**Kick-off: a small round robot car for teaching coding**

Primary schools want a robot that pupils can program at their own desks. We plan 10,000 a year. It should sell for about $50, so parts and labour must stay under $22.

**Size and use**
- It fits a 100 mm circle, stands no more than 95 mm high and turns on the spot inside a 120 mm square of our printed mats.
- It weighs no more than 160 g with its cell.
- It carries 50 g of toy bricks on top (4.8 mm pins at 8 mm pitch).
- It drives at 0.2 m/s or more on a level desk, and doesn't tip when it starts or reverses with its load.
- It runs for one hour in a normal lesson. It is used indoors, in ordinary classroom dust.
- The frame takes a 10 N sideways push at its top while the base is held.

**What the lessons need**
- It follows a printed line, notices the edge of the table and notices obstacles ahead.
- It shows the 16 × 8 dot pictures of our block language.
- It takes programs by USB, and commands from a phone or an infrared remote.
- The HC-SR04 ranging module (board 45 × 20 mm, four pins at 2.54 mm) plugs in as a lesson. Pupils will plug it in backwards; that must do no harm.

**Power**
- It uses one 14500 lithium-ion cell, 3.7 V, 14 × 50 mm, charged in the kit's existing charger. The bay must accept the largest R6 size of IEC 60086, 14.5 × 50.5 mm.
- A reversed cell must do no harm. One switch must cut the motors.

**Our shop**
We assemble electronics and mould small plastic parts. Our presses take up to 25 cm² of projected area. Final assembly is by hand with one cross-head driver, and we have no station for curing adhesive.

The designer's answer:

Axes: x forward, y left, z up from the floor, under the middle of the body. Sizes are in mm.

## What the desk and the pupils ask

Laden, the robot weighs 140 + 50 = 190 g, or 1.9 N. I estimate its unladen centre of mass 11 ahead of the axle. Three cases size it:

- **Starting.** A ramp of 1.4 m/s² needs 0.19 × 1.4 = 0.27 N, plus about 0.09 N of rolling drag (5 %). That is 0.36 / 2 × 16.5 = 3 mN m at each wheel.
- **Tipping.** A hard start forward lifts the nose.
- **Handling.** 10 N sideways on the upper frame.

## Decisions

**1. The circuit boards are the chassis.** A moulded shell round an 85 mm body projects 57 cm², and our presses stop at 25. It would also add a large tool and a part that carries no circuit. Two FR4 boards, 85 across and 1.6 thick, carry the electronics and the loads. This is the main answer to the $22 limit.

**2. Two decks, not one.** The wheels reach 33 above the floor, but the lower deck's top is at 23.1. On a single deck, 9.9 of wheel would stand up through the places where the bricks go. The upper deck clears the tyres by 20 and gives the bricks a seat at each side, with four 4.8 holes in pairs 72 apart. The holes average 7.5 ahead of the axle, so bricks centred on them press the caster down.

**3. Two driven wheels and a ball.** Four driven wheels would double the motors and scrub on paper mats in every turn. A swivelling caster wheel kicks the robot sideways at each reversal, and at this price there are no encoders to correct it. A ball has no trail. It sits at x 33, 40.5 ahead of the axle at x −7.5.

**4. Motors tail to tail under the lower deck.** Two N20 gearmotors lie on one line, gearbox faces 54 apart, with 3 between their solder tags. The wheels run in notches in the deck, 1 clear of its edge, and measure 75 over the tyres.

- Ratio: 32/15 × 33/14 × 35/13 × 38/10 = 51.45.
- Speed at 3.7 V: 155 rpm × π × 0.033 m / 60 = 0.27 m/s unloaded.
- Torque: 29 mN m at stall, about 7 steady, against 3 needed.
- Current: 0.22 A each at stall; the bridge gives 1.2 A a channel.

**5. Brackets that set the track.** Each ABS saddle holds a motor against the deck with two M2 screws. The gearbox's rear plate lies in a 1 mm slot between a shoulder and two hooks, which stops the motor both ways along the axle.

**6. A caster that stays closed.** A 12 mm steel ball runs on four 3 mm balls in an acetal cup. The cup's mouth is 11.2, so the ball can't fall out. An acetal riser, 8 high, levels the deck and cages the small balls. Two slots across its deck face, 2.4 wide and 1.6 deep, clear two solder joints of the programming header. With a slot for the nearest alone, the other, 8.5 from the caster's axis and 0.9 in radius, would overlap the rim by about 0.2 and keep the riser from lying flat. The screws are 16 apart; at 15 only 0.2 of plastic would remain between screw and ball room.

**7. Pillars 30 long and 3.2 across.** Two cable plugs face each other between the decks, each reaching 9.8 from its board. At 30 that leaves 10.4 for the cable's loop; at 20 it would leave 0.4. The rear pillar stands 0.2 from the cable header, so it can't be much thicker. A 10 N push at the rear rim puts 10/3 + 10 × 51.8 × 35.8 / 2490 = 11 N on that pillar. Its end moment is 11 × 15 = 165 N mm. At the thread's mouth that gives 165 / 1.62 = 102 MPa, a third of the 310 at which half-hard C360 brass typically yields.

**8. The cell lies crosswise, ahead of the axle.** At x 16 its 19 g helps to hold the caster down. The polypropylene holder snaps round it. Two ribs keep the flat end of a reversed cell 0.6 short of the plus contact, and a reverse-polarity transistor backs them up.

**9. Sensors where the deck allows.** Two line sensors flank the caster and two edge sensors sit at the rear corners, all with faces 13.7 above the floor. At that distance I choose the lensed type. The line sensors' trimmer sits at x 25.6, where its solder joints clear the cell holder by 0.2; at 25.3 two of them would reach just under 0.1 beneath the holder's edge. Two more look 30° outward from under the upper deck, and the ranging module looks ahead.

## Supply and wiring

The cell feeds a 1.5 A resettable fuse, the transistor and the slide switch. The motors take cell voltage; a converter makes 5 V. USB feeds only the 5 V rail, never the motors or the cell. A 50 mA resettable fuse guards the module's supply.

One nine-way cable joins the decks. Each motor has two leads and a keyed plug. No cable crosses a moving joint.

## How each piece is made, at 10,000 robots a year

- **Decks:** etched and drilled FR4, populated on our own line.
- **Hubs, brackets (ABS), cup, riser (acetal), holder (PP):** injection moulded with draft. The largest, the holder, projects 17.2 × 57 = 9.8 cm². The cup needs four slides for its windows and the holder two for its end holes.
- **Tyres:** natural rubber, pressed and cured in a two-plate mould.
- **Pillars:** sawn from reeded brass bar, then faced, drilled and tapped.
- **Cell contacts:** stamped brass, nickel plated. **Cell spring:** coiled spring steel, nickel plated.
- **Bought:** gearmotors, balls, cell, rivets, ten M2 × 6 screws, four nuts, two 2 × 15 tapping screws, two 8 × 8 dot blocks, lamps, sensors, trimmers, connectors, switch, button, buzzer, radio, remote receiver and ranging module.

## Putting it together

1. Solder the surface-mounted parts, then the leaded ones. On the upper deck the obstacle sensors come before the headlamps that cover their joints.
2. Solder the spring to its contact, rivet both contacts into the holder and solder the holder to the lower deck.
3. Stretch the tyres on the hubs and press the hubs on the shafts.
4. Press the nuts into the brackets. Lay each motor on the deck, key its bracket over the rear plate, fit two screws and plug in the leads.
5. Drop the balls into the cup, close it with the riser and fit two screws from above.
6. Fit the pillars and plug the cable into the lower deck. Put the cell in, minus end first.
7. Plug the cable into the upper deck, fit three screws through the upper deck and plug in the module.

For service, the ranging module comes off first, because its cans cover the two front screws; then three screws open the robot. The obstacle trimmer's slot faces forward between the decks.

## Check against the brief

| Target | Verdict |
|---|---|
| 100 mm circle, 95 high | Met: 89 over the tyres' corners, 82.4 high |
| Turn inside 120 | Met: the deck's front sweeps 2 × (42.5 + 7.5) = 100 |
| 160 g | Met: 140 g |
| 50 g of bricks | Met for layout and torque; pin grip to be tested |
| 0.2 m/s | Met forward by calculation at 3.7 V: 0.26; reversing is capped at 0.1, see below. At 3.2 V it is about 0.22 before the losses in fuse and bridge, so the end of the charge is to be tested |
| No tipping | To be tested. I estimate that the laden caster lifts at 0.29 g; the controller's ramp holds starts and reversals to 0.14 g |
| One hour | Met by calculation: 0.6 Ah / 0.45 A = 1.3 h. With every lamp white it falls below an hour |
| 10 N push | To be tested. Pillar 102 MPa against 310, and deck 6 × 165 / (7.8 × 1.6²) = 50 MPa over a 10 mm strip less its 2.2 hole, against about 345 for FR4, are low enough, but the single-screw joints between them aren't proved: their preload has to be worked out |
| Line and obstacles | To be tested |
| Table edge | Partly missed, see below |
| 16 × 8 pictures | Met: two 8 × 8 blocks |
| USB, phone, remote | Provided; range to be tested |
| 14500 and largest R6 | 14500 met. The largest R6 fits the 14.9 bay and its sprung end, but holds each clip about 0.4 open; lasting grip to be tested |
| Reversed cell or module | Cell guarded, to be tested. Module not shown: its fuse is slow to trip, so fast current limits on its supply and signal lines have to be worked out |
| Switch cuts motors | Met: it breaks the cell's line, and USB doesn't feed them |
| Press size, one driver, no adhesive | Met: 9.8 of 25 cm², only cross-head screws, nothing glued |
| $22 | Not costed; parts and labour must be priced before release. Boards as chassis, two motors, no encoders and no shell serve it |

The model still lacks the front edge sensors, and also the controller, bridge, converter, fuses, transistor and other small circuit parts, whose room on the boards has to be shown. Weak spots, of which I accept only the open-loop running:

- **Edges.** The line sensors sit only 1 ahead of the caster's contact, so driving forward off a table isn't prevented. The rear sensors lead the wheels by 20, but a ramped stop from full speed takes 0.27² / (2 × 1.4) = 26 mm. The wheels also stand 10 further out than these sensors, so at an edge met at 45° the lead shrinks to 20 − 10 = 10. So the controller caps reversing at 0.1 m/s, which stops in 0.1² / (2 × 1.4) = 4 mm. The front must still get edge sensors that look ahead and down from inside the deck's rim, further past the caster than the robot takes to stop; hung out there, they would sweep 2 × (33 + 26 + 7.5) = 133 in a turn. Their type, tilt, reach and inputs to the controller have to be worked out. Production waits until the robot has stopped at a table's edge in both directions, squarely and at 45°.
- **Charging.** Solder tails leave 13.4 above the 14 mm cell, so I plan on taking the upper deck off at every charge. Whether schools accept that is still to be asked; if not, the cell needs a way out between the decks.
- **Function button.** It lies 15.8 behind the axle and clicks at about 1 N, roughly what lifts the caster. It should move ahead of the axle; till then the pupil holds the robot while pressing.
- **Straight running** is open loop.
- **Dust** can enter the open gearboxes and the caster. Classroom use therefore isn't proved: the gearboxes need a cover, and the caster a run in dust.

design.py (build123d, millimetres) builds the pieces and their assembly, and ends with product, the parts list, where each made piece names the folder of its shop programs. Its other words: bodies: what moves as one, the first standing still; joins: how the copies of a body hold; joints: a tree, each at 0 in the pose drawn; couples: gears, screws, belts and cables; rolls: how it runs on the floor; cables: drawn only; order: each copy with the way it comes from, and how far; show: about six seconds of the product at work; set: formed after fitting; along: threaded on before the wire is fixed; yearly: how many are made in a year; spec: the ratings, loads, sizes and flows of such a product; turn: leaves its place by turning; drives: what moves each axis; tools: tool points with their payload; unit: two parts of one bought reducer or screw. Part 1 of 2:

FILE: design.py
"""A round two-deck coding robot on two geared wheels and a ball caster. +x is forward, +y is left."""
import math

from build123d import *


UP = (Align.CENTER, Align.CENTER, Align.MIN)
DOWN = (Align.CENTER, Align.CENTER, Align.MAX)
SIDES = (-1, 1)  # right, left
DRAFT = 0.5
SLOPE = math.tan(math.radians(DRAFT))
LEAD_IN = 0.3

# Wheels
TYRE_D, RIM_D, WHEEL_W = 33, 28, 6.5
TYRE_R, TYRE_STRETCH = 0.6, 0.7  # edge radius; its bore is this much under the rim
TREADS, TREAD_W, TREAD_DEEP = 72, 0.8, 0.4
RIDGE_W, RIDGE_H = 1.6, 0.7  # keeps the tyre on the rim
WINDOWS, WINDOW_R, WINDOW_CORNER, WINDOW_ROOT, SPOKE_W = 3, 11, 1.8, 3.7, 4
HUB_BOSS_D, HUB_BOSS_H = 6.4, 1
HUB_WALL, HUB_CORE_D, HUB_CORE_R = 1.4, 2.8, (4.2, 11)  # solid spokes would sink, so they are cored out from the inner face
HUB_SLIT = 1  # 0.8 is too thin a blade for the mould
HUB_PLAY, HUB_GRIP = 0.06, 0.1  # the D bore is this much over the shaft, and its crush ribs this much under
HUB_RIB_D, HUB_RIB_L, HUB_RIB_X, HUB_RIB_ANGLE = 0.6, 4.5, 0.6, 35  # two on the flat, two below the middle
AXLE_X, AXLE_Z, WHEEL_Y = -7.5, TYRE_D / 2, 34.25
WHEEL_TURN = {-1: 57, 1: -25}

# Gearmotor N20. Its own frame: the gearbox's face on z = 0, the shaft to +z, the flats across y
MOTOR_W, MOTOR_H, GEARBOX_L, MOTOR_L, MOTOR_Y = 12, 10, 9, 24, 27
SHAFT_D, SHAFT_FLAT, SHAFT_L, FLAT_L = 3, 2.5, 10, 7
BUSH_D, BUSH_H, FACE_THREAD, FACE_THREAD_X = 3.9, 0.6, 1.6, 4.5
PLATE_T, MIDDLE_PLATE_Z = 0.7, -5.2
POST_D, POST_AT = 2.4, (3.65, -3)
GEAR_PIN_D, GEAR_PIN_AT, SPINDLE_D, BUSH_PLAY = 0.8, (3, 2), 1, 0.04
STAGES = [(15, 32), (14, 33), (13, 35), (10, 38)]  # pinion and gear, from the rotor on
PINION_Z = [(-8.2, -6.9), (-7.1, -3.7), (-3.9, -2.3), (-2.6, -0.75)]
GEAR_Z = [(-8, -7.1), (-4.8, -3.9), (-3.5, -2.6), (-2.1, -0.75)]
CAN_WALL, CAP_L, CAP_BOSS_D, CAP_BOSS_H = 0.5, 1.4, 5, 1.1
CAP_KEY, CAP_NOTCH_W, CAP_NOTCH_DEEP = 1.6, 2, 1
ARMATURE_D, ARMATURE_Z, COMMUTATOR_D, AIR_GAP = 8, (-19.5, -11), 2.2, 0.25
TERMINAL_X, TERMINAL_L, TERMINAL_W, TERMINAL_T = 3.5, 1.5, 1.5, 0.3

# Decks and pillars
DECK_D, DECK_T = 85, 1.6
PILLAR_L, PILLAR_D, REEDS, REED_DEEP = 30, 3.2, 18, 0.12
PILLAR_THREAD_L, PILLAR_DRILL, PILLAR_DRILL_L, PILLAR_CHAMFER = 5.5, 1.6, 7, 0.15
PILLARS = [(27.2, -16.8), (27.2, 16.8), (-26.5, 0)]
LOWER_Z = AXLE_Z + MOTOR_H / 2
UPPER_Z = LOWER_Z + DECK_T + PILLAR_L
NOTCH_L, NOTCH_Y, NOTCH_R, EAR_R, LUG_R = 38, 30, 0.8, 4, 1
BRICK_HOLE, BRICK_RING, BRICK_PITCH, BRICK_SPAN = 4.8, 6.8, 8, 9  # toy brick pins: 4.8 at 8 pitch, and nine pitches from pair to pair
BRICK_Y = BRICK_SPAN * BRICK_PITCH / 2
BRICK_HOLES = [(end * BRICK_PITCH / 2, side * BRICK_Y) for side in SIDES for end in SIDES]

# Fasteners: ISO 7045 M2 x 6, ISO 4032 M2, pan-head tapping screw 2 x 15
SCREW_D, SCREW_PITCH, SCREW_L, SCREW_HEAD_D, SCREW_HEAD_H, SCREW_HOLE = 2, 0.4, 6, 4, 1.6, 2.2
NUT_AF, NUT_H = 4, 1.6
TAPPING_L, TAPPING_HEAD_D, TAPPING_PILOT = 15, 3.8, 1.6

# Motor bracket. Its own frame: z = 0 on the deck, its screws along x, the gearbox to +y
BRACKET_W, BRACKET_L, BRACKET_WALL = 14.3, 11.5, 1.1
BRACKET_SPAN, BRACKET_EAR_W, BRACKET_EAR_H, BRACKET_PITCH = 25.8, 8.8, 4, 18.5
SADDLE_PLAY, ROOF_PLAY = 0.04, 0.1  # the ears seat on the deck, so the screws (0.05 N m) don't bend the saddle
CRUSH_D, CRUSH, SADDLE_RIB_X = 0.6, 0.05, 2.7  # crush ribs stand this far into the can's flat and into the nuts
NUT_PLAY, NUT_LEAD_IN = 0.1, 0.4
SHOULDER_Y = BRACKET_L - BRACKET_EAR_W / 2  # the gearbox's rear plate stops here, which sets the track
PLATE_SLOT, HOOK_T, HOOK_X, HOOK_H = 1, 1, 4.6, 9.6  # two hooks key between the gearbox's plates and stop it outward
BRACKET_Y = MOTOR_Y - GEARBOX_L - SHOULDER_Y
BRACKET_SCREWS = [(AXLE_X + end * BRACKET_PITCH / 2, side * BRACKET_Y) for side in SIDES for end in SIDES]

# Caster. Cup and riser have their ears on the diagonal, and their z points to the floor
CASTER_X, BALL_D, SUPPORT_D, SUPPORTS, SUPPORT_ANGLE = 33, 12, 3, 4, 45
CASTER_D, CASTER_EAR_D, CASTER_TURN = 15.5, 5.6, 45
CASTER_PITCH = 16
RISER_H, RISER_POCKET_D, RISER_FLOOR = 8, 12, 1
CUP_H, CUP_EAR_H, CUP_EDGE_R, CUP_LIP, BALL_PLAY, CUP_PILOT_L = 10.7, 7.2, 1.2, 0.5, 0.2, 6
POCKET_D, POCKET_H, CUP_WINDOW_W, CUP_WINDOW_Z = 3.2, 4.4, 2, 0.9
BALL_IN_CUP = LOWER_Z - RISER_H - BALL_D / 2
SUPPORT_R = (BALL_D + SUPPORT_D) / 2 * math.cos(math.radians(SUPPORT_ANGLE))
SUPPORT_IN_CUP = BALL_IN_CUP - (BALL_D + SUPPORT_D) / 2 * math.sin(math.radians(SUPPORT_ANGLE))
SPIGOT_D, SPIGOT_H = 12.4, SUPPORT_IN_CUP - SUPPORT_D / 2  # closes the cup; the small balls run on it
CAGE_H, CAGE_GAP, CAGE_POCKET = 3.2, 0.3, 3.3  # the spigot goes on round the big ball and holds each small one in a pocket
RELIEF_W, RELIEF_DEEP = 2.4, 1.6  # each slot clears a soldered pin of the programming header, either way round
CASTER_SCREWS = [(CASTER_X, side * CASTER_PITCH / 2) for side in SIDES]

# Cell 14500 and its holder. The holder's own frame: z = 0 on the deck, the cell along y
CELL_D, CELL_L, CELL_BUTTON_D, CELL_BUTTON_H = 14, 50, 5, 1.2
HOLDER_X, HOLDER_L, HOLDER_W, HOLDER_H, HOLDER_SIDE_H, HOLDER_CORNER = 16, 57, 17.2, 14.4, 7, 3.5
HOLDER_FLOOR, HOLDER_END, BAY_W = 1.4, 1.2, 14.9  # the bay takes the largest R6 size of IEC 60086, 14.5 x 50.5
HOLDER_HOLE, HOLDER_PEG_D = 2.7, 2.5  # the peg stands in the deck and keeps side loads off the solder legs
CELL_Z = HOLDER_FLOOR + CELL_D / 2
CLIP_L, CLIP_H, CLIP_BARB, CLIP_MOUTH, CLIP_LAND, CLIP_WINDOW, CLIP_CORNER = 19.6, 13.9, 0.8, 6.75, 0.8, 5, 1.8
LEAD_HOLE_D, LEAD_HOLE_AT = 1.6, (4.3, 3.5)
RIVET_D, RIVET_WALL, RIVET_HEAD, RIVET_HOLE = 3, 0.3, 4.5, 3.1  # DIN 7340
RIVET_SET, RIVET_ROLL, RIVET_PETALS = 4.5, 0.5, 6
RIVET_RECESS_D, RIVET_RECESS = 5.6, 0.35
CONTACT_D, CONTACT_T, CONTACT_LEG, CONTACT_SLOT = 6, 0.3, 1, (1.8, 1.1)
CONTACT_Y = HOLDER_L / 2 - HOLDER_END - CONTACT_T / 2
CONTACT_FACE = CONTACT_Y - CONTACT_T / 2
PLUS_FACE = CONTACT_FACE - RIVET_WALL  # the rivet's head, on which the cell's button bears
RAMP_W, RAMP_PROUD, RAMP_Z, RAMP_WINDOW = 3, 0.1, CELL_Z + CONTACT_D / 2 + 0.2, 0.6  # leads the button over the contact's edge and the rivet's head
GUARD_X, GUARD_W, GUARD_PROUD, GUARD_H = 5.8, 1, 0.6, 13.4  # two ribs keep the flat end of a reversed cell off the plus contact
SPRING_D, SPRING_WIRE, SPRING_COILS, SPRING_FREE = 5.8, 0.5, 2, 6.2
SPRING_L = CONTACT_FACE + PLUS_FACE - CELL_L

# Parts on the decks. Each one's own frame: z = 0 on the deck's face, z away from it, x the way it looks
PITCH, PIN, LEAD, TAIL = 2.54, 0.64, 0.5, 2.8  # header pitch, square pin, round or square lead, length below the seat
PAD_RING, PAD_GAP, SOLDER_H = 0.375, 0.23, 1  # copper round a lead's hole, least gap between pads, height of the solder
CONTACT_GRIP = 0.04  # a socket's spring contacts close this much under the pin
BLOCK_W, BLOCK_H, BLOCK_PITCH, BLOCK_WALL, MASK_T = 20.2, 6.3, 20.3, 0.4, 0.3  # dot block 788BS
DOTS, DOT_D, DOT_PITCH, BLOCK_ROWS = 8, 1.9, 2.5, 15
LAMP_D, LAMP_L, LAMP_FLANGE_D, LAMP_FLANGE_L, LAMP_Z, LAMP_NECK, LAMP_PITCH = 10, 13, 11, 2, 6.6, 1.1, 1.6
SOCKET_W, SOCKET_H, SOCKET_DEEP = 5, 8.5, 5.6
SENSOR_L, SENSOR_W, SENSOR_H, SENSOR_EYE_D, SENSOR_EYES, SENSOR_NECK = 9.2, 5, 7.8, 3, 4.2, 0.9  # ITR20001/T, with lenses
TRIMMER_W, TRIMMER_H, TRIMMER_ROTOR_D = 6.8, 4.7, 3
XH_WAYS, XH_PITCH, XH_L, XH_W, XH_H, XH_WALL, XH_FLOOR, XH_TAIL = 9, 2.5, 24.9, 5.75, 7, 0.8, 2, 3.4  # JST XH
XH_FRONT, XH_NOTCH = 2.35, (1, 3.5)  # from the pins to the slotted wall; the notch in each end
XH_X = XH_FRONT - XH_W / 2
PLUG_TOP, PLUG_PLAY, PLUG_KEY, WIRE_D = 9.8, 0.05, 1.2, 1.2
ZH_PITCH, ZH_L, ZH_W, ZH_H, ZH_BACK, ZH_WALL, ZH_FLOOR, ZH_TOP, ZH_KEY = 1.5, 4.5, 3.5, 4.5, 1.3, 0.4, 1, 5.6, 0.8  # JST ZH, for the motors
ZH_X = ZH_W / 2 - ZH_BACK
MOTOR_WIRE_D = 0.6
SWITCH_L, SWITCH_W, SWITCH_H, SWITCH_SHEET, SWITCH_TRAVEL, SWITCH_PIN = 12.8, 6.4, 6.5, 0.3, 2.2, (0.4, 1.2)
LEVER_W, LEVER_H = 3.9, 4.2
BUTTON_L, BUTTON_W, BUTTON_H, KEY_L, KEY_W, KEY_H, BUTTON_TRAVEL = 6, 3.5, 3.5, 3, 1.5, 0.8, 0.25
USB_L, USB_W, USB_H, USB_SHEET, USB_DEEP = 9.2, 7.7, 3.9, 0.4, 6  # USB Mini-B: mouth 6.9 x 3.1, at the rim so that a plug's 10.6 x 8.5 grip clears it
USB_FEET = [(x, side * 4.45) for x in (1.6, -3.85) for side in SIDES]
USB_PEGS, USB_PEG_D = [(-1.25, side * 2.2) for side in SIDES], 0.9
RADIO_L, RADIO_W, RADIO_T, RADIO_PITCH, AERIAL_L = 27, 13, 0.8, 1.5, 5.6  # HM-10
BUZZER_D, BUZZER_H, BUZZER_LEAD = 9, 5.5, 0.6
RECEIVER_D, RECEIVER_H, RECEIVER_FLANGE_D = 5, 9, 5.9

# Sonar HC-SR04. Its own frame: the middle of the lower edge of its board's back
SONAR_W, SONAR_H, SONAR_T, SONAR_HOLE, SONAR_HOLE_IN, SONAR_RING = 45, 20, 1.6, 1.8, 1.7, 2.6
SONAR_CAN_D, SONAR_CAN_L, SONAR_CAN_Y, SONAR_CAN_WALL, SONAR_MOUTH = 16, 12, 12.8, 0.5, 13
SONAR_ROW_Z, SONAR_PIN_X, SONAR_PIN_RISE, CRYSTAL_Z = 1.5, -3.8, 0.7, 17.3
SONAR_CHIPS = [(17.8, 10.3, 0, 7), (0, 10.3, 0, 7), (-17.3, 9.3, 90, 8)]  # y, z, turn, legs a side
SONAR_PASSIVES = ([(7.7, 3.5 + 2.1 * k, 0) for k in range(7)] + [(-7.3, 3.5 + 2.1 * k, 0) for k in range(6)] + [(9.7 + 3.5 * k, 18.5, 0) for k in range(3)]
                  + [(20.3, 15.2, 0), (17.5, 15.9, 90), (20.3, 5.2, 0), (17.3, 4.3, 90), (14.3, 1.5, 0), (9.5, 1.4, 0), (-17.3, 15.8, 0), (-17.3, 2.8, 0)])


def span(ends):
    return ends[1] - ends[0]


def row(count, pitch, x=0):
    """Places along y, centred."""
    return [(x, (k - (count - 1) / 2) * pitch) for k in range(count)]


def two_rows(count, pitch, apart):
    """Places numbered round the part: down the rear row and back up the front one."""
    return row(count, pitch, -apart / 2)[::-1] + row(count, pitch, apart / 2)


# The leads of each kind of part in the order of their numbers, the plated hole that they take, and their section
LEADS = {
    "holder": (row(2, 2 * CONTACT_Y), 1.2, (CONTACT_LEG, CONTACT_T)),
    "block": (two_rows(DOTS, DOT_PITCH, BLOCK_ROWS), 0.8, (LEAD, LEAD)),
    "lamp": (row(4, LAMP_PITCH), 0.9, (LEAD, LEAD)),
    "socket": (two_rows(4, PITCH, PITCH), 1, (PIN, PIN)),
    "sensor": (row(4, 2), 0.9, (LEAD, LEAD)),
    "trimmer": ([(0, -PITCH), (PITCH, 0), (0, PITCH)], 0.8, (LEAD, LEAD)),
    "header": (row(XH_WAYS, XH_PITCH), 1, (PIN, PIN)),
    "motor header": (row(2, ZH_PITCH), 0.8, (LEAD, LEAD)),
    "switch": (row(3, 4.7), 1.4, SWITCH_PIN),
    "buzzer": (row(2, 4), 0.9, (BUZZER_LEAD, BUZZER_LEAD)),
    "receiver": (row(3, PITCH), 0.9, (LEAD, LEAD)),
    "programmer": (two_rows(3, PITCH, PITCH), 1, (PIN, PIN)),
}
USB_PADS = row(5, 0.8, -USB_L / 2 - 0.5)
BUTTON_PADS = row(2, BUTTON_L + 1)
RADIO_EDGE = [-RADIO_L / 2 + 1.7 + k * RADIO_PITCH for k in range(13)]
RADIO_PADS = [(x, RADIO_W / 2) for x in RADIO_EDGE[::-1]] + row(8, RADIO_PITCH, -RADIO_L / 2)[::-1] + [(x, -RADIO_W / 2) for x in RADIO_EDGE]

# Where the parts sit: kind, x, y, turn, face
TOP, UNDER, SPLAY, CABLE_X = 1, -1, 30, -21.3
LOWER_SEATS = {
    "holder": ("holder", HOLDER_X, 0, 0, TOP),
    "lower header": ("header", CABLE_X, 0, 0, TOP),
    "switch": ("switch", -34, -12.8, 180 + SPLAY, TOP),
    "usb": ("usb", -35.1, 14.3, 180 - SPLAY, TOP),
    "button": ("button", -23.3, 22, 180 - SPLAY, TOP),
    "radio": ("radio", -6.5, -21.4, 0, TOP),
    "buzzer": ("buzzer", 2.1, 25, 0, TOP),
    "receiver": ("receiver", 16.4, -33.5, 0, TOP),
    "programmer": ("programmer", 27.8, -8, 0, TOP),  # a six-way IDC socket, 12.2 x 6.1, clears pillar and holder
    "line trimmer": ("trimmer", 25.6, 10.7, 0, UNDER),  # its joints clear the holder
    "edge trimmer": ("trimmer", -28, -11, SPLAY, UNDER),
    **{f"motor header {side}": ("motor header", -16.5, side * 2.5, 0, UNDER) for side in SIDES},
    **{f"line sensor {side}": ("sensor", 34, side * 13.8, 90, UNDER) for side in SIDES},
    **{f"edge sensor {side}": ("sensor", -27.7, side * 24.2, 180 - side * SPLAY, UNDER) for side in SIDES},
}
UPPER_SEATS = {
    "upper header": ("header", CABLE_X, 0, 0, UNDER),
    "socket": ("socket", 13.7, 0, 0, TOP),
    "obstacle trimmer": ("trimmer", 36, 0, 180, UNDER),
    **{f"block {side}": ("block", -7.8, side * BLOCK_PITCH / 2, 0, TOP) for side in SIDES},
    **{f"lamp {side}": ("lamp", 20, side * 23.9, 0, TOP) for side in SIDES},
    **{f"obstacle sensor {side}": ("sensor", 24.6, side * 23, side * SPLAY, UNDER) for side in SIDES},
}


def seat(name):
    """The frame of a part on its deck."""
    seats, z = (LOWER_SEATS, LOWER_Z) if name in LOWER_SEATS else (UPPER_SEATS, UPPER_Z)
    kind, x, y, turn, face = seats[name]
    return Pos(x, y, z + DECK_T * (face == TOP)) * Rot(0, 0, turn) * Rot(180 * (face == UNDER), 0, 0)


def point(frame, *at):
    """A point of that frame, in the robot's."""
    return tuple((frame * Pos(*at)).position)


def on_deck(name, places):
    """Places in a part's own frame, as x and y on its deck."""
    return [point(seat(name), x, y, 0)[:2] for x, y in places]


def lead_holes(seats):
    """The plated holes under a deck's parts: diameter and places."""
    return [(LEADS[kind][1], on_deck(name, LEADS[kind][0])) for name, (kind, *_) in seats.items() if kind in LEADS]


def pad_diameter(kind):
    places, hole, _ = LEADS[kind]
    return min(hole + 2 * PAD_RING, min(math.dist(a, b) for a, b in zip(places, places[1:])) - PAD_GAP)


# ---------------------------------------------------------------- decks and pillars

def lower_outline():
    with BuildSketch() as outline:
        Circle(DECK_D / 2)
        with Locations(*[(AXLE_X, side * (NOTCH_Y + DECK_D / 4)) for side in SIDES]):
            Rectangle(NOTCH_L, DECK_D / 2, mode=Mode.SUBTRACT)  # wheel notches
        fillet([v for v in outline.vertices() if abs(v.Y) > NOTCH_Y + 1 and v.X > AXLE_X], EAR_R)
        fillet([v for v in outline.vertices() if abs(v.Y) > NOTCH_Y + 1 and v.X < AXLE_X], LUG_R)
        fillet([v for v in outline.vertices() if abs(abs(v.Y) - NOTCH_Y) < 0.01], NOTCH_R)
    return outline.sketch


def make_lower_deck():
    with BuildPart() as deck:
        extrude(lower_outline(), amount=DECK_T)
        with Locations(*PILLARS, *BRACKET_SCREWS, *CASTER_SCREWS):
            Hole(SCREW_HOLE / 2)
        with Locations((HOLDER_X, 0)):
            Hole(HOLDER_HOLE / 2)
        with Locations(*on_deck("usb", USB_PEGS)):
            Hole(USB_PEG_D / 2)
        for diameter, places in lead_holes(LOWER_SEATS):
            with Locations(*places):
                Hole(diameter / 2)
    return deck.part


def make_upper_deck():
    with BuildPart() as deck:
        Cylinder(DECK_D / 2, DECK_T, align=UP)
        with Locations(*PILLARS):
            Hole(SCREW_HOLE / 2)
        with Locations(*BRICK_HOLES):
            Hole(BRICK_HOLE / 2)
        for diameter, places in lead_holes(UPPER_SEATS):
            with Locations(*places):
                Hole(diameter / 2)
    return deck.part


def solder_cone(kind):
    """The joint round one tail, on the far face of the deck from its part."""
    _, hole, section = LEADS[kind]
    with BuildPart() as cone:
        with Locations((0, 0, -DECK_T)):
            Cone(hole / 2, pad_diameter(kind) / 2, SOLDER_H, align=DOWN)
            Box(*section, SOLDER_H, align=DOWN, mode=Mode.SUBTRACT)
    return cone.part


def make_solder(seats, face):
    """The joints on one face of a deck, but for the two of the cell's contacts. Each stands alone on its pad."""
    with BuildPart() as solder:
        for name, (kind, *_, sits) in seats.items():
            if kind in LEADS and kind != "holder" and sits != face:
                with Locations(*[seat(name) * Pos(place) for place in LEADS[kind][0]]):
                    add(solder_cone(kind))
    return solder.part


def reeded_section():
    """The drawn bar that the pillars are cut from: a flat crest and a V groove for each reed."""
    step = 2 * math.pi / REEDS
    corners = [(PILLAR_D / 2 - deep, (k + share) * step) for k in range(REEDS) for deep, share in ((0, -0.2), (0, 0.2), (REED_DEEP, 0.5))]
    return [(r * math.cos(a), r * math.sin(a)) for r, a in corners]


def make_pillar():
    cone = PILLAR_DRILL / 2 / math.tan(math.radians(59))
    with BuildPart() as pillar:
        with BuildSketch():
            Polygon(*reeded_section(), align=None)
        extrude(amount=PILLAR_L)
        with BuildSketch(Plane.XZ):  # M2 in each end
            Polygon((0, 0), (SCREW_D / 2 + PILLAR_CHAMFER, 0), (SCREW_D / 2, PILLAR_CHAMFER), (SCREW_D / 2, PILLAR_THREAD_L), (PILLAR_DRILL / 2, PILLAR_THREAD_L),
                    (PILLAR_DRILL / 2, PILLAR_DRILL_L), (0, PILLAR_DRILL_L + cone), align=None)
            mirror(about=Plane.XZ.offset(-PILLAR_L / 2))
        revolve(axis=Axis.Z, mode=Mode.SUBTRACT)
    return pillar.part


# ---------------------------------------------------------------- wheels: z is the axle, +z outward, the slit along -y

def hub_windows():
    with BuildSketch() as window:
        Circle(WINDOW_R)
        with PolarLocations(WINDOW_R / 2, WINDOWS, start_angle=90):
            Rectangle(WINDOW_R + 1, SPOKE_W, mode=Mode.SUBTRACT)
        RegularPolygon(WINDOW_ROOT, WINDOWS, major_radius=False, rotation=90, mode=Mode.SUBTRACT)
        seam = Vector(WINDOW_R, 0)
        fillet([v for v in window.vertices() if (Vector(v) - seam).length > 0.01], WINDOW_CORNER)
    return window.sketch


def hub_cores():
    """A blade along each spoke, and a pin where the spoke meets the rim."""
    with BuildPart() as cores:
        with BuildSketch(Plane.XY.offset(-WHEEL_W / 2)):
            with PolarLocations(sum(HUB_CORE_R) / 2, WINDOWS, start_angle=90):
                SlotCenterToCenter(span(HUB_CORE_R), SPOKE_W - 2 * HUB_WALL)
        extrude(amount=WHEEL_W - HUB_WALL, taper=DRAFT)
        with BuildSketch(Plane.XY.offset(-WHEEL_W / 2)):
            with PolarLocations(HUB_CORE_R[1], WINDOWS, start_angle=90):
                Circle(HUB_CORE_D / 2)
        extrude(amount=WHEEL_W - HUB_WALL, taper=DRAFT)
    return cores.part


def make_hub():
    half, rim = WHEEL_W / 2, RIM_D / 2
    flat, rib = SHAFT_FLAT - SHAFT_D / 2, (HUB_RIB_D - HUB_GRIP) / 2
    with BuildPart() as hub:
        with BuildSketch(Plane.XZ):  # rim and ridge fall away from the parting in the middle
            Polygon((0, 0), (rim + RIDGE_H, 0), (rim + RIDGE_H - 0.02, RIDGE_W / 2), (rim, RIDGE_W / 2), (rim - 0.03, half - LEAD_IN), (rim - 0.03 - LEAD_IN, half), (0, half), align=None)
            mirror(about=Plane.XZ)
            Polygon((0, -half), (0, -half - HUB_BOSS_H), (HUB_BOSS_D / 2 - 0.2, -half - HUB_BOSS_H), (HUB_BOSS_D / 2, -half), align=None)
        revolve(axis=Axis.Z)
        extrude(hub_windows(), amount=half, both=True, taper=-2 * DRAFT, mode=Mode.SUBTRACT)
        fillet([e for f in hub.faces().filter_by(Plane.XY) if abs(abs(f.center().Z) - half) < 0.01 for w in f.inner_wires() if w.length > 2 * math.pi * HUB_BOSS_D / 1.5 for e in w.edges()], LEAD_IN)
        add(hub_cores(), mode=Mode.SUBTRACT)
        with BuildSketch():  # D bore for the N20's shaft: 3, and 2.5 over the flat
            Circle((SHAFT_D + HUB_PLAY) / 2)
            with Locations((0, flat + HUB_PLAY / 2)):
                Rectangle(SHAFT_D, SHAFT_D, align=(Align.CENTER, Align.MIN), mode=Mode.SUBTRACT)
        extrude(amount=WHEEL_W, both=True, mode=Mode.SUBTRACT)
        chamfer(hub.faces().sort_by(Axis.Z)[0].inner_wires()[0].edges().filter_by(GeomType.CIRCLE), LEAD_IN)
        with BuildSketch(Plane.XY.offset(half)):  # crush ribs grip the shaft and spare the hub
            with Locations(*[(side * HUB_RIB_X, flat + rib) for side in SIDES]):
                Circle(HUB_RIB_D / 2)
            with PolarLocations(SHAFT_D / 2 + rib, 2, 180 + HUB_RIB_ANGLE, 180 - 2 * HUB_RIB_ANGLE, endpoint=True):
                Circle(HUB_RIB_D / 2)
        extrude(amount=-HUB_RIB_L)
        with BuildSketch():  # the slit lets the bore spring
            Rectangle(HUB_SLIT, WINDOW_R / 2, align=(Align.CENTER, Align.MAX))
        extrude(amount=WHEEL_W, both=True, taper=-DRAFT, mode=Mode.SUBTRACT)
    return hub.part


def make_tyre():
    bore = (RIM_D - TYRE_STRETCH) / 2
    with BuildPart() as tyre:
        with BuildSketch(Plane.XZ) as section:
            with Locations((bore, 0)):
                Rectangle(TYRE_D / 2 - bore, WHEEL_W, align=(Align.MIN, Align.CENTER))
                fillet(section.vertices().group_by(Axis.X)[-1], TYRE_R)
                Rectangle(2 * RIDGE_H, RIDGE_W, mode=Mode.SUBTRACT)
        revolve(axis=Axis.Z)
        with BuildSketch():  # cross grooves of the tread
            with PolarLocations(TYRE_D / 2, TREADS, start_angle=180 / TREADS):
                Polygon((-TREAD_DEEP, TREAD_W / 5), (-TREAD_DEEP, -TREAD_W / 5), (0.05, -TREAD_W / 2), (0.05, TREAD_W / 2), align=None)
        extrude(amount=WHEEL_W, both=True, mode=Mode.SUBTRACT)
    return tyre.part


# ---------------------------------------------------------------- motor bracket

def bracket_block():
    """The saddle's outside, from the can's end to the hooks' tips."""
    with BuildPart() as block:
        with BuildSketch():
            with Locations((0, -BRACKET_EAR_W / 2)):
                Rectangle(BRACKET_W, BRACKET_L + PLATE_SLOT + HOOK_T, align=(Align.CENTER, Align.MIN))
        extrude(amount=MOTOR_H + BRACKET_WALL, taper=DRAFT)
        fillet(block.edges().group_by(Axis.Z)[-1].filter_by(Axis.Y), 0.6)
    return block.part


def bracket_saddle():
    """The room for the motor's can, and the slot for the gearbox's rear plate."""
    r, top = MOTOR_W / 2 + SADDLE_PLAY, MOTOR_H + ROOF_PLAY
    with BuildPart() as saddle:
        with BuildSketch(Plane.XZ):
            with BuildLine():
                flat = math.sqrt(r * r - (top - MOTOR_H / 2) ** 2)
                Polyline((r, MOTOR_H / 2), (r + 0.06, 0.8), (r + 0.06 + LEAD_IN, 0), (0, 0), (0, top), (flat, top))
                RadiusArc((flat, top), (r, MOTOR_H / 2), r)
            make_face()
            with Locations((SADDLE_RIB_X, MOTOR_H - CRUSH + CRUSH_D / 2)):
                Circle(CRUSH_D / 2, mode=Mode.SUBTRACT)
            mirror(about=Plane.YZ)
        extrude(amount=BRACKET_L, both=True)
        with BuildSketch(Plane.XZ.offset(-SHOULDER_Y)):
            Polygon((r + 0.06 + LEAD_IN, 0), (r + 0.1, 0.8), (r, top), (0, top), (0, 0), align=None)
            mirror(about=Plane.YZ)
        extrude(amount=-PLATE_SLOT)
    return saddle.part


def nut_pockets():
    """Each has a lead-in, and three crush ribs that keep its nut in."""
    flat = (NUT_AF + NUT_PLAY) / 2
    with BuildPart() as pockets:
        with BuildSketch(Plane.XY.offset(BRACKET_EAR_H - NUT_H)):
            with PolarLocations(BRACKET_PITCH / 2, 2):
                RegularPolygon(flat, 6, major_radius=False, rotation=30)
                with PolarLocations(NUT_AF / 2 - CRUSH + CRUSH_D / 2, 3):
                    Circle(CRUSH_D / 2, mode=Mode.SUBTRACT)
        extrude(amount=NUT_H - NUT_LEAD_IN)
        with BuildSketch(Plane.XY.offset(BRACKET_EAR_H - NUT_LEAD_IN)):
            with PolarLocations(BRACKET_PITCH / 2, 2):
                RegularPolygon(flat, 6, major_radius=False, rotation=30)
        extrude(amount=NUT_LEAD_IN, taper=-10)
    return pockets.part


def make_motor_bracket():
    with BuildPart() as bracket:
        add(bracket_block())
        with BuildSketch(Plane.XZ.offset(-SHOULDER_Y)):  # past the shoulder only the two hooks go on
            Polygon((0, 0), (HOOK_X - SLOPE * HOOK_H, 0), (HOOK_X, HOOK_H), (BRACKET_W, HOOK_H), (BRACKET_W, 2 * MOTOR_H), (0, 2 * MOTOR_H), align=None)
            mirror(about=Plane.YZ)
        extrude(amount=-BRACKET_L, mode=Mode.SUBTRACT)
        with BuildSketch():
            RectangleRounded(BRACKET_SPAN, BRACKET_EAR_W, BRACKET_EAR_W / 2 - 0.2)
        extrude(amount=BRACKET_EAR_H, taper=DRAFT)
        add([bracket_saddle(), nut_pockets()], mode=Mode.SUBTRACT)
        with GridLocations(BRACKET_PITCH, 0, 2, 1):
            Hole(SCREW_HOLE / 2)
    return bracket.part


# ---------------------------------------------------------------- caster

def cup_room():
    """What the mould's core forms: the ball's room behind its lip, the small balls' pockets and the screws' pilots."""
    r = BALL_D / 2 + BALL_PLAY
    lip = math.sqrt(r * r - (CUP_H - CUP_LIP - BALL_IN_CUP) ** 2)
    pocket = SUPPORT_R + math.sqrt(SUPPORT_D ** 2 - CUP_WINDOW_W ** 2) / 2 - math.sqrt(POCKET_D ** 2 - CUP_WINDOW_W ** 2) / 2
    with BuildPart() as room:
        with BuildSketch(Plane.XZ):
            with BuildLine():
                Polyline((lip, CUP_H - CUP_LIP), (lip, CUP_H), (0, CUP_H), (0, 0), (r + 0.08, 0), (r, BALL_IN_CUP))
                RadiusArc((r, BALL_IN_CUP), (lip, CUP_H - CUP_LIP), -r)
            make_face()
        revolve(axis=Axis.Z)
        with PolarLocations(pocket, SUPPORTS):
            Cone(POCKET_D / 2 + SLOPE * SUPPORT_IN_CUP, POCKET_D / 2 - SLOPE * (POCKET_H - SUPPORT_IN_CUP), POCKET_H, align=UP)
        with PolarLocations(CASTER_PITCH / 2, 2, start_angle=CASTER_TURN):
            Cylinder(TAPPING_PILOT / 2, CUP_PILOT_L, align=UP)
    return room.part


def cup_window(turn):
    """One of the windows on whose edges the small balls rest."""
    with BuildPart() as window:
        with Locations(Rot(0, 0, turn) * Pos(SUPPORT_R, 0, CUP_WINDOW_Z)):
            Box(CASTER_D, CUP_WINDOW_W, POCKET_H - CUP_WINDOW_Z, align=(Align.MIN, Align.CENTER, Align.MIN))
    return window.part


def make_caster_cup():
    with BuildPart() as cup:
        with BuildSketch():
            SlotCenterToCenter(CASTER_PITCH, CASTER_EAR_D, rotation=CASTER_TURN)
        extrude(amount=CUP_EAR_H, taper=2 * DRAFT)
        fillet(cup.edges().group_by(Axis.Z)[-1], CUP_EDGE_R / 2)
        with BuildSketch():
            Circle(CASTER_D / 2)
        extrude(amount=CUP_H, taper=2 * DRAFT)
        fillet(cup.edges().group_by(Axis.Z)[-1], CUP_EDGE_R)
        add(cup_room(), mode=Mode.SUBTRACT)
        add([cup_window(k * 360 / SUPPORTS) for k in range(SUPPORTS)], mode=Mode.SUBTRACT)
    return cup.part


def riser_room():
    with BuildPart() as room:
        Cone(RISER_POCKET_D / 2, RISER_POCKET_D / 2 - 2 * SLOPE * RISER_H, RISER_H - RISER_FLOOR, align=UP)  # cored out
        fillet(room.edges().group_by(Axis.Z)[-1], 0.6)
        with PolarLocations(CASTER_PITCH / 2, 2, start_angle=CASTER_TURN):
            Cone(SCREW_HOLE / 2 + SLOPE * RISER_H, SCREW_HOLE / 2, RISER_H, align=UP)
        for x, y in sorted(on_deck("programmer", LEADS["programmer"][0]), key=lambda pin: math.dist(pin, (CASTER_X, 0)))[:2]:  # the two whose joints reach the rim
            with BuildSketch():
                Rectangle(CASTER_D + 0.5, RELIEF_W, rotation=math.degrees(math.atan2(-y, x - CASTER_X)) - CASTER_TURN)
            extrude(amount=RELIEF_DEEP, taper=2 * DRAFT)
    return room.part


def ball_cage():
    """The spigot, hollowed to the big ball, with a pocket for each small one; z = 0 on the cup's rim."""
    with BuildPart() as cage:
        with BuildSketch(Plane.XZ):
            outer = SPIGOT_D / 2 - SLOPE * CAGE_H
            Polygon((0, 0), (SPIGOT_D / 2, 0), (outer, CAGE_H - LEAD_IN), (outer - LEAD_IN, CAGE_H), (0, CAGE_H), align=None)
            with Locations((0, BALL_IN_CUP)):
                Circle(BALL_D / 2 + CAGE_GAP, mode=Mode.SUBTRACT)
        revolve(axis=Axis.Z)
        with BuildSketch(Plane.XY.offset(SPIGOT_H)):
            with PolarLocations(SUPPORT_R + SUPPORT_D / 2, SUPPORTS):
                SlotCenterToCenter(SUPPORT_D, CAGE_POCKET)
        extrude(amount=CAGE_H, taper=-DRAFT, mode=Mode.SUBTRACT)
    return cage.part


def make_caster_riser():
    with BuildPart() as riser:
        with BuildSketch():
            Circle(CASTER_D / 2)
        extrude(amount=RISER_H, taper=DRAFT)
        with BuildSketch():
            SlotCenterToCenter(CASTER_PITCH, CASTER_EAR_D, rotation=CASTER_TURN)
        extrude(amount=RISER_H, taper=DRAFT)
        with Locations((0, 0, RISER_H)):
            add(ball_cage())
        add(riser_room(), mode=Mode.SUBTRACT)
    return riser.part


def make_ball(diameter):
    with BuildPart() as ball:
        Sphere(diameter / 2)
    return ball.part


# ---------------------------------------------------------------- cell and holder

def clip_span():
    with BuildPart() as span:
        with BuildSketch():
            Rectangle(2 * HOLDER_W, CLIP_L)
        extrude(amount=HOLDER_H, taper=DRAFT)
    return span.part


def clip_barb():
    x = CELL_D / 2 - CLIP_BARB
    return x, CELL_Z + math.sqrt((CELL_D / 2) ** 2 - x * x)


def clip_windows():
    """The rooms under the two clips, which blades of the mould reach through the floor."""
    with BuildPart() as windows:
        with BuildSketch(Plane.XZ):
            with BuildLine():
                Polyline(clip_barb(), (CLIP_WINDOW, 0), (BAY_W / 2 + SLOPE * CELL_Z, 0), (BAY_W / 2, CELL_Z))
                RadiusArc((BAY_W / 2, CELL_Z), clip_barb(), -BAY_W / 2)
            make_face()
            mirror(about=Plane.YZ)
        extrude(amount=CLIP_L, both=True)
        add(clip_span(), mode=Mode.INTERSECT)
    return windows.part


def holder_clips():
    outer, crest = (HOLDER_W / 2 - SLOPE * CELL_Z, CELL_Z), (CLIP_MOUTH + CLIP_LAND, CLIP_H)
    with BuildPart() as clips:
        with BuildSketch(Plane.XZ):
            with BuildLine():
                Polyline(crest, (CLIP_MOUTH, CLIP_H), clip_barb())  # leads the cell in
                RadiusArc(clip_barb(), (BAY_W / 2, CELL_Z), BAY_W / 2)
                Line((BAY_W / 2, CELL_Z), outer)
                TangentArc(outer, crest, tangent=(-2 * SLOPE, 1))
            make_face()
            mirror(about=Plane.YZ)
        extrude(amount=CLIP_L, both=True)
        with BuildSketch(Plane.YZ) as side:
            Trapezoid(CLIP_L, CLIP_H, 90 - DRAFT, align=(Align.CENTER, Align.MIN))
            fillet(side.vertices().group_by(Axis.Y)[-1], CLIP_CORNER)
        extrude(amount=HOLDER_W, both=True, mode=Mode.INTERSECT)
    return clips.part


def holder_end_holes(side):
    """Rivet hole, its recess and the lead hole in one end wall, which a slide forms."""
    face = Plane((0, side * HOLDER_L / 2, 0), x_dir=(1, 0, 0), z_dir=(0, -1, 0))
    with BuildPart() as holes:
        with BuildSketch(face):
            with Locations((0, CELL_Z)):
                Circle(RIVET_HOLE / 2)
            with Locations(LEAD_HOLE_AT):
                Circle(LEAD_HOLE_D / 2)
        extrude(amount=side * (HOLDER_END + 0.1))
        with BuildSketch(face):
            with Locations((0, CELL_Z)):
                Circle(RIVET_RECESS_D / 2)
        extrude(amount=side * RIVET_RECESS)
    return holes.part


def holder_bay():
    with BuildPart() as bay:
        with BuildSketch(Plane.XY.offset(HOLDER_FLOOR)):
            Rectangle(BAY_W - SLOPE * CELL_D, 2 * bay_end(HOLDER_FLOOR))
        extrude(amount=HOLDER_H, taper=-DRAFT)
        fillet(bay.edges().group_by(Axis.Z)[0].filter_by(Axis.Y), 0.5)
    return bay.part


def bay_end(z):
    """How far the end walls' inner faces stand from the middle, at that height."""
    return HOLDER_L / 2 - HOLDER_END - 0.03 + SLOPE * (z - HOLDER_FLOOR)


def holder_plus_end():
    """The ramp over the plus contact and the guard ribs beside it, all with sloping tops."""
    crest, guard, wall = PLUS_FACE - RAMP_PROUD, PLUS_FACE - GUARD_PROUD, HOLDER_L / 2 - HOLDER_END / 2
    with BuildPart() as end:
        with BuildSketch(Plane.YZ):
            Polygon((-crest, RAMP_Z), (-bay_end(HOLDER_H), HOLDER_H), (-wall, HOLDER_H), (-wall, RAMP_Z), align=None)
        extrude(amount=RAMP_W / 2, both=True)
        with BuildSketch(Plane.YZ.offset(-HOLDER_W)):
            Polygon((-guard + SLOPE * CELL_Z, HOLDER_FLOOR), (-guard, CELL_Z), (-bay_end(GUARD_H), GUARD_H), (-wall, GUARD_H), (-wall, HOLDER_FLOOR), align=None)
        guards = extrude(amount=2 * HOLDER_W, dir=(1, 0, 0), mode=Mode.PRIVATE)
        with BuildSketch(Plane.XY.offset(HOLDER_FLOOR)):
            with GridLocations(2 * GUARD_X, 0, 2, 1):
                Rectangle(GUARD_W, 2 * HOLDER_L)
        add(extrude(amount=GUARD_H, taper=DRAFT, mode=Mode.PRIVATE) & guards)
    return end.part


def holder_floor_holes():
    """A slot for each contact's leg. The blade that forms the one at the plus end goes on up to the ramp's underside."""
    crest, wall = PLUS_FACE - RAMP_PROUD, bay_end(RAMP_Z)
    with BuildPart() as holes:
        with BuildSketch(Plane.YZ):
            Polygon((RAMP_WINDOW - crest, 0), (-crest, RAMP_Z), (-wall, RAMP_Z), (-wall - SLOPE * RAMP_Z, 0), align=None)
        extrude(amount=RAMP_W / 2, both=True)
        with Locations((0, CONTACT_Y - CONTACT_T)):
            Box(*CONTACT_SLOT, HOLDER_FLOOR, align=UP)
    return holes.part


def make_cell_holder():
    with BuildPart() as holder:
        with BuildSketch():
            Rectangle(HOLDER_W, HOLDER_L)
        extrude(amount=HOLDER_H, taper=DRAFT)
        fillet(holder.edges().group_by(Axis.Z)[-1].filter_by(Axis.Y), HOLDER_CORNER)
        with BuildSketch(Plane.YZ):  # beside the clips the sides come down below the cell's middle, so that fingers reach it
            Polygon((0, CELL_Z), (CLIP_L / 2 - SLOPE * CELL_Z, CELL_Z), (CLIP_L / 2 - SLOPE * HOLDER_SIDE_H, HOLDER_SIDE_H), (bay_end(HOLDER_SIDE_H), HOLDER_SIDE_H),
                    (bay_end(2 * HOLDER_H), 2 * HOLDER_H), (0, 2 * HOLDER_H), align=None)
            mirror(about=Plane.YZ)
        extrude(amount=HOLDER_W, both=True, mode=Mode.SUBTRACT)
        add(holder_bay(), mode=Mode.SUBTRACT)
        add([holder_clips(), holder_plus_end()])
        Cylinder(HOLDER_PEG_D / 2, DECK_T, align=DOWN)
        chamfer(holder.edges().group_by(Axis.Z)[0], LEAD_IN)
        add([clip_windows(), holder_floor_holes(), *map(holder_end_holes, SIDES)], mode=Mode.SUBTRACT)
    return holder.part


def make_cell_contact():
    """Flat, with the rivet hole at the origin and the solder leg along -y."""
    with BuildPart() as contact:
        with BuildSketch() as blank:
            Circle(CONTACT_D / 2)
            with Locations((0, -(CELL_Z + TAIL) / 2)):
                SlotOverall(CELL_Z + TAIL, CONTACT_LEG, rotation=90)
            fillet([v for v in blank.vertices() if abs(abs(v.X) - CONTACT_LEG / 2) < 0.01 and v.Y > -CONTACT_D / 2], 0.5)
            Circle(RIVET_HOLE / 2, mode=Mode.SUBTRACT)
        extrude(amount=CONTACT_T)
    return contact.part


def make_cell_spring():
    with BuildPart() as spring:
        Cylinder(SPRING_D / 2, SPRING_L, align=UP)
        Hole(SPRING_D / 2 - SPRING_WIRE)
    return spring.part


def make_rivet():
    """As set: the flange below z = 0, on the contact; the other end split and rolled over outside the wall."""
    grip = CONTACT_T + HOLDER_END - RIVET_RECESS
    with BuildPart() as rivet:
        Cylinder(RIVET_D / 2, grip, align=UP)
        Cylinder(RIVET_HEAD / 2, RIVET_WALL, align=DOWN)
        with Locations((0, 0, grip)):
            Cylinder(RIVET_SET / 2, RIVET_ROLL, align=UP)
        Hole(RIVET_D / 2 - RIVET_WALL)
        fillet(rivet.edges().group_by(Axis.Z)[-1] + rivet.edges().group_by(Axis.Z)[0], 0.25)
        with BuildSketch(Plane.XY.offset(grip)):
            with PolarLocations(RIVET_D / 2, RIVET_PETALS):
                Polygon((0, -0.05), (RIVET_SET / 4, -0.35), (RIVET_SET / 4, 0.35), (0, 0.05), align=None)
        extrude(amount=RIVET_ROLL, mode=Mode.SUBTRACT)
    return rivet.part


def make_cell():
    """The minus end on z = 0."""
    with BuildPart() as cell:
        Cylinder(CELL_D / 2, CELL_L - CELL_BUTTON_H, align=UP)
        fillet(cell.edges().filter_by(GeomType.CIRCLE), 0.6)
        Cylinder(CELL_BUTTON_D / 2, CELL_L, align=UP)
        fillet(cell.edges().group_by(Axis.Z)[-1], 0.3)
    return cell.part


# ---------------------------------------------------------------- gearmotor

GEAR_CENTRES = math.hypot(*GEAR_PIN_AT)
GEAR_LINE = math.degrees(math.atan2(GEAR_PIN_AT[1], GEAR_PIN_AT[0]))
GEAR_AXES = [(0, 0), GEAR_PIN_AT, (0, 0), (-GEAR_PIN_AT[0], -GEAR_PIN_AT[1]), (0, 0)]  # rotor, three cluster gears, output
GEAR_TURNS = [math.prod(-gear / pinion for pinion, gear in STAGES[k:]) for k in range(len(STAGES) + 1)]  # for one turn of the output


def gear_outline(stage, driven):
    """A stage's pinion with a tooth toward its gear, or the gear with a gap toward its pinion."""
    teeth, module = STAGES[stage][driven], 2 * GEAR_CENTRES / sum(STAGES[stage])
    toward = math.radians(GEAR_LINE + 180 * (stage in (1, 2)) + driven * (180 + 180 / teeth))
    flank = [(-1.25, 0.26), (0, 0.22), (0.9, 0.07)]  # height in modules, half thickness in pitches; straight lines for the involute
    corners = [(module * (teeth / 2 + high), toward + (k + way * half) * 2 * math.pi / teeth) for k in range(teeth) for way in SIDES for high, half in flank[::-way]]
    with BuildSketch(Plane.XY.offset((GEAR_Z if driven else PINION_Z)[stage][0])) as outline:
        Polygon(*[(r * math.cos(a), r * math.sin(a)) for r, a in corners], align=None)
    return outline.sketch


def make_cluster_gear(stage):
    """The gear of one stage in one with the pinion of the next."""
    with BuildPart() as cluster:
        extrude(gear_outline(stage, True), amount=span(GEAR_Z[stage]), dir=(0, 0, 1))
        extrude(gear_outline(stage + 1, False), amount=span(PINION_Z[stage + 1]), dir=(0, 0, 1))
        Cylinder(((SPINDLE_D if stage == 1 else GEAR_PIN_D) + BUSH_PLAY) / 2, 2 * GEARBOX_L, mode=Mode.SUBTRACT)
    return cluster.part


def make_output_shaft():
    with BuildPart() as shaft:
        extrude(gear_outline(3, True), amount=span(GEAR_Z[3]), dir=(0, 0, 1))
        with Locations((0, 0, GEAR_Z[3][1])):
            Cylinder(SHAFT_D / 2, SHAFT_L - GEAR_Z[3][1], align=UP)
            Cylinder(SPINDLE_D / 2, GEAR_Z[3][1] - MIDDLE_PLATE_Z + PLATE_T, align=DOWN)
        chamfer(shaft.edges().group_by(Axis.Z)[-1], LEAD_IN)
        with Locations((0, SHAFT_FLAT - SHAFT_D / 2, SHAFT_L)):  # the hub stops at the flat's end
            Box(SHAFT_D, SHAFT_D, FLAT_L, align=(Align.CENTER, Align.MIN, Align.MAX), mode=Mode.SUBTRACT)
    return shaft.part


def make_gearbox_frame():
    posts = [(side * POST_AT[0], side * POST_AT[1]) for side in SIDES]
    with BuildPart() as frame:
        with BuildSketch(*[Plane.XY.offset(z) for z in (0, MIDDLE_PLATE_Z, PLATE_T - GEARBOX_L)]):
            RectangleRounded(MOTOR_W, MOTOR_H, 0.7)
        extrude(amount=-PLATE_T)
        with Locations((*GEAR_PIN_AT, MIDDLE_PLATE_Z)):  # the second pinion reaches through the middle plate
            Cylinder(1.45, PLATE_T, align=DOWN, mode=Mode.SUBTRACT)
        with Locations(*posts):
            Cylinder(POST_D / 2, GEARBOX_L, align=DOWN)
            Box(1.4, 0.3, 0.8, mode=Mode.SUBTRACT)  # the screws that hold the face plate
            Box(0.3, 1.4, 0.8, mode=Mode.SUBTRACT)
        with Locations(GEAR_AXES[1], GEAR_AXES[3]):
            Cylinder(GEAR_PIN_D / 2, GEARBOX_L, align=DOWN)
        Cylinder(BUSH_D / 2, BUSH_H, align=UP)
        Cylinder((SHAFT_D + BUSH_PLAY) / 2, 2 * PLATE_T, mode=Mode.SUBTRACT)
        Hole((SPINDLE_D + BUSH_PLAY) / 2)
        with GridLocations(2 * FACE_THREAD_X, 0, 2, 1):
            Hole(FACE_THREAD / 2, PLATE_T)
    return frame.part


def can_section(z, wall=0):
    with BuildSketch(Plane.XY.offset(z)) as section:
        Circle(MOTOR_W / 2 - wall)
        Rectangle(MOTOR_W, MOTOR_H - 2 * wall, mode=Mode.INTERSECT)
    return section.sketch


def cap_key():
    """The end cap's tongue, in a notch of the flat that faces the floor."""
    with BuildPart() as key:
        with Locations((0, -MOTOR_H / 2, CAP_L - MOTOR_L)):
            Box(CAP_KEY, CAN_WALL, CAP_KEY, align=(Align.CENTER, Align.MIN, Align.MIN))
    return key.part


def make_motor_can():
    length = MOTOR_L - GEARBOX_L - CAP_L
    with BuildPart() as can:
        extrude(can_section(-GEARBOX_L), amount=-length)
        extrude(can_section(-GEARBOX_L - 1, CAN_WALL), amount=-length, mode=Mode.SUBTRACT)
        Hole((SPINDLE_D + BUSH_PLAY) / 2)
        with Locations(*[(x * 1.8, y * MOTOR_H / 2, -GEARBOX_L - length / 2) for x in SIDES for y in SIDES]):
            Box(0.7, 0.4, 5, mode=Mode.SUBTRACT)  # dents that stake the magnets
        add(cap_key(), mode=Mode.SUBTRACT)
    return can.part


def make_motor_magnets():
    with BuildPart() as magnets:
        with BuildSketch(Plane.XY.offset(ARMATURE_Z[0])):
            Circle(MOTOR_W / 2 - CAN_WALL)
            Circle(ARMATURE_D / 2 + AIR_GAP, mode=Mode.SUBTRACT)
            Rectangle(MOTOR_W, ARMATURE_D - 1, mode=Mode.INTERSECT)
        extrude(amount=span(ARMATURE_Z))
    return magnets.part


def make_motor_rotor():
    with BuildPart() as rotor:
        with BuildSketch(Plane.XY.offset(ARMATURE_Z[0])):  # three poles
            Circle(ARMATURE_D / 2)
            with PolarLocations(ARMATURE_D / 2, 3, start_angle=60):
                Rectangle(ARMATURE_D / 2 + 1, 1, mode=Mode.SUBTRACT)
        extrude(amount=span(ARMATURE_Z))
        with Locations((0, 0, sum(ARMATURE_Z) / 2)):
            with PolarLocations(ARMATURE_D / 4, 3):
                Box(1.8, 3, span(ARMATURE_Z) + 1.4)  # their coils
        with Locations((0, 0, ARMATURE_Z[0])):
            Cylinder(COMMUTATOR_D / 2, 3, align=DOWN)
        with Locations((0, 0, PINION_Z[0][1])):
            Cylinder(SPINDLE_D / 2, MOTOR_L + CAP_BOSS_H + PINION_Z[0][1], align=DOWN)
        extrude(gear_outline(0, False), amount=span(PINION_Z[0]), dir=(0, 0, 1))
    return rotor.part


def make_motor_brushes():
    """Two solder tags, each with the leaf that lies on the commutator."""
    with BuildPart() as brushes:
        with Locations((0, 0, -MOTOR_L - TERMINAL_L)):
            with PolarLocations(TERMINAL_X, 2):
                Box(TERMINAL_T, TERMINAL_W, TERMINAL_L + CAP_L + 1.5, align=UP)
        with BuildSketch(Plane.XY.offset(-MOTOR_L + CAP_L + 0.5)):
            with PolarLocations(0, 2):
                Polygon((TERMINAL_X, 0.6), (TERMINAL_X, COMMUTATOR_D / 2 + 0.15), (-0.6, COMMUTATOR_D / 2 + 0.15), (-0.6, COMMUTATOR_D / 2),
                        (TERMINAL_X - 0.15, COMMUTATOR_D / 2), (TERMINAL_X - 0.15, 0.6), align=None)
        extrude(amount=1, dir=(0, 0, 1))
    return brushes.part

def make_motor_end_cap():
    with BuildPart() as cap:
        extrude(can_section(-MOTOR_L), amount=CAP_L)
        with Locations((0, 0, -MOTOR_L)):
            Cylinder(CAP_BOSS_D / 2, CAP_BOSS_H, align=DOWN)
            with PolarLocations(MOTOR_W / 2, 2):  # the can is crimped into these notches
                Box(2 * CAP_NOTCH_DEEP, CAP_NOTCH_W, CAP_L / 2, align=UP, mode=Mode.SUBTRACT)
        add(cap_key())
        Hole((SPINDLE_D + BUSH_PLAY) / 2)
        add(make_motor_brushes(), mode=Mode.SUBTRACT)
    return cap.part


# ---------------------------------------------------------------- screws and nut

def pan_screw(head_d, length, tip_l, tip_d):
    with BuildPart() as screw:
        Cylinder(head_d / 2, SCREW_HEAD_H, align=UP)
        fillet(screw.edges().group_by(Axis.Z)[-1], 0.85)
        Cylinder(SCREW_D / 2, length - tip_l, align=DOWN)
        with Locations((0, 0, -length)):
            Cone(tip_d / 2, SCREW_D / 2, tip_l, align=UP)
        with BuildSketch(Plane.XZ, Plane.YZ):  # cross recess
            Polygon((-1.05, SCREW_HEAD_H), (-0.3, 0.5), (0.3, 0.5), (1.05, SCREW_HEAD_H), align=None)
        extrude(amount=0.22, both=True, mode=Mode.SUBTRACT)
    return screw.part


def make_screw():
    return pan_screw(SCREW_HEAD_D, SCREW_L, 0.25, 1.5)


def make_caster_screw():
    return pan_screw(TAPPING_HEAD_D, TAPPING_L, 1.6, 0.4)


def make_nut():
    with BuildPart() as nut:
        with BuildSketch():
            RegularPolygon(NUT_AF / 2, 6, major_radius=False)
        extrude(amount=NUT_H)
        Hole(SCREW_D / 2)
    return nut.part


# ---------------------------------------------------------------- parts on the decks

def round_leads(kind, above=0):
    places, _, (diameter, _) = LEADS[kind]
    with BuildPart() as leads:
        with Locations(*[(x, y, -TAIL) for x, y in places]):
            Cylinder(diameter / 2, TAIL + above, align=UP)
    return leads.part


def square_pins(kind, below=TAIL, above=0, under=0):
    places, _, section = LEADS[kind]
    with BuildPart() as pins:
        with Locations(*[(x, y, -below) for x, y in places]):
            Box(*(size - under for size in section), below + above, align=UP)
    return pins.part


def bent_leads(kind, high, reach):
    """Square leads that rise from the deck and turn to +x."""
    with BuildPart() as lead:
        with BuildLine(Plane.XZ):
            FilletPolyline((0, -TAIL), (0, high), (reach, high), radius=0.7)
        with BuildSketch(Plane.XY.offset(-TAIL)):
            Rectangle(*LEADS[kind][2])
        sweep()
    with BuildPart() as leads:
        with Locations(*LEADS[kind][0]):
            add(lead.part)
    return leads.part


def make_dot_block_case():
    with BuildPart() as case:
        Box(BLOCK_W, BLOCK_W, BLOCK_H, align=UP)
        Box(BLOCK_W - BLOCK_WALL, BLOCK_W - BLOCK_WALL, BLOCK_H, align=UP, mode=Mode.SUBTRACT)
    return case.part


def make_dot_block_mask():
    with BuildPart() as mask:
        with BuildSketch(Plane.XY.offset(BLOCK_H)):
            Rectangle(BLOCK_W - BLOCK_WALL, BLOCK_W - BLOCK_WALL)
            with GridLocations(DOT_PITCH, DOT_PITCH, DOTS, DOTS):
                Circle(DOT_D / 2, mode=Mode.SUBTRACT)
        extrude(amount=-MASK_T)
    return mask.part


def make_dot_block_lenses():
    with BuildPart() as lenses:
        Box(BLOCK_W - BLOCK_WALL, BLOCK_W - BLOCK_WALL, BLOCK_H - MASK_T, align=UP)
        with GridLocations(DOT_PITCH, DOT_PITCH, DOTS, DOTS):
            Cylinder(DOT_D / 2, BLOCK_H, align=UP)
        add(make_dot_block_leads(), mode=Mode.SUBTRACT)
    return lenses.part


def make_dot_block_leads():
    return round_leads("block", above=BLOCK_H / 3)


def make_headlamp():
    with BuildPart() as lamp:
        with BuildSketch(Plane.XY.offset(LAMP_Z)) as section:
            with Locations((LAMP_NECK, 0)):
                Rectangle(LAMP_L, LAMP_D / 2, align=(Align.MIN, Align.MIN))
                fillet(section.vertices().group_by(Axis.X)[-1].sort_by(Axis.Y)[-1], LAMP_D / 2 - 0.05)
                Rectangle(LAMP_FLANGE_L, LAMP_FLANGE_D / 2, align=(Align.MIN, Align.MIN))
        revolve(axis=Axis((0, 0, LAMP_Z), (1, 0, 0)))
        add(make_headlamp_leads(), mode=Mode.SUBTRACT)
    return lamp.part


def make_headlamp_leads():
    return bent_leads("lamp", LAMP_Z, LAMP_NECK + LAMP_L / 2)


def make_sonar_socket():
    with BuildPart() as socket:
        Box(SOCKET_W, 4 * PITCH, SOCKET_H, align=UP)
        add([make_sonar_socket_contacts(), square_pins("socket", 0, SOCKET_H, CONTACT_GRIP)], mode=Mode.SUBTRACT)
        with BuildSketch(Plane.XY.offset(SOCKET_H)):
            with Locations(*LEADS["socket"][0]):
                Rectangle(PIN + 1, PIN + 1)
        extrude(amount=-0.6, taper=45, mode=Mode.SUBTRACT)
    return socket.part


def make_sonar_socket_contacts():
    return square_pins("socket", TAIL, SOCKET_H - SOCKET_DEEP)


def make_reflective_sensor():
    with BuildPart() as sensor:
        Box(SENSOR_W, SENSOR_L, SENSOR_H, align=UP)
        with Locations((0, 0, SENSOR_H)):
            Box(SENSOR_W, SENSOR_L - 1.6, 0.5, align=DOWN, mode=Mode.SUBTRACT)
            with GridLocations(0, SENSOR_EYES, 1, 2):
                Hole(SENSOR_EYE_D / 2 + 0.1, 2.2)
        with Locations(*[(0, side * SENSOR_EYES / 2, SENSOR_H - 2.2) for side in SIDES]):
            Sphere(SENSOR_EYE_D / 2 - 0.1)
    return sensor.part


def make_trimmer():
    with BuildPart() as trimmer:
        Box(TRIMMER_W, TRIMMER_W, TRIMMER_H, align=UP)
        fillet(trimmer.edges().filter_by(Axis.Z), 0.3)
        with Locations((0, 0, TRIMMER_H)):
            Hole(TRIMMER_ROTOR_D / 2, 1.5)
    return trimmer.part


def make_trimmer_rotor():
    with BuildPart() as rotor:
        with Locations((0, 0, TRIMMER_H)):
            Cylinder(TRIMMER_ROTOR_D / 2, 1.5, align=DOWN)
            Box(2.4, 0.6, 1.8, mode=Mode.SUBTRACT)
            Box(0.6, 2.4, 1.8, mode=Mode.SUBTRACT)
    return rotor.part
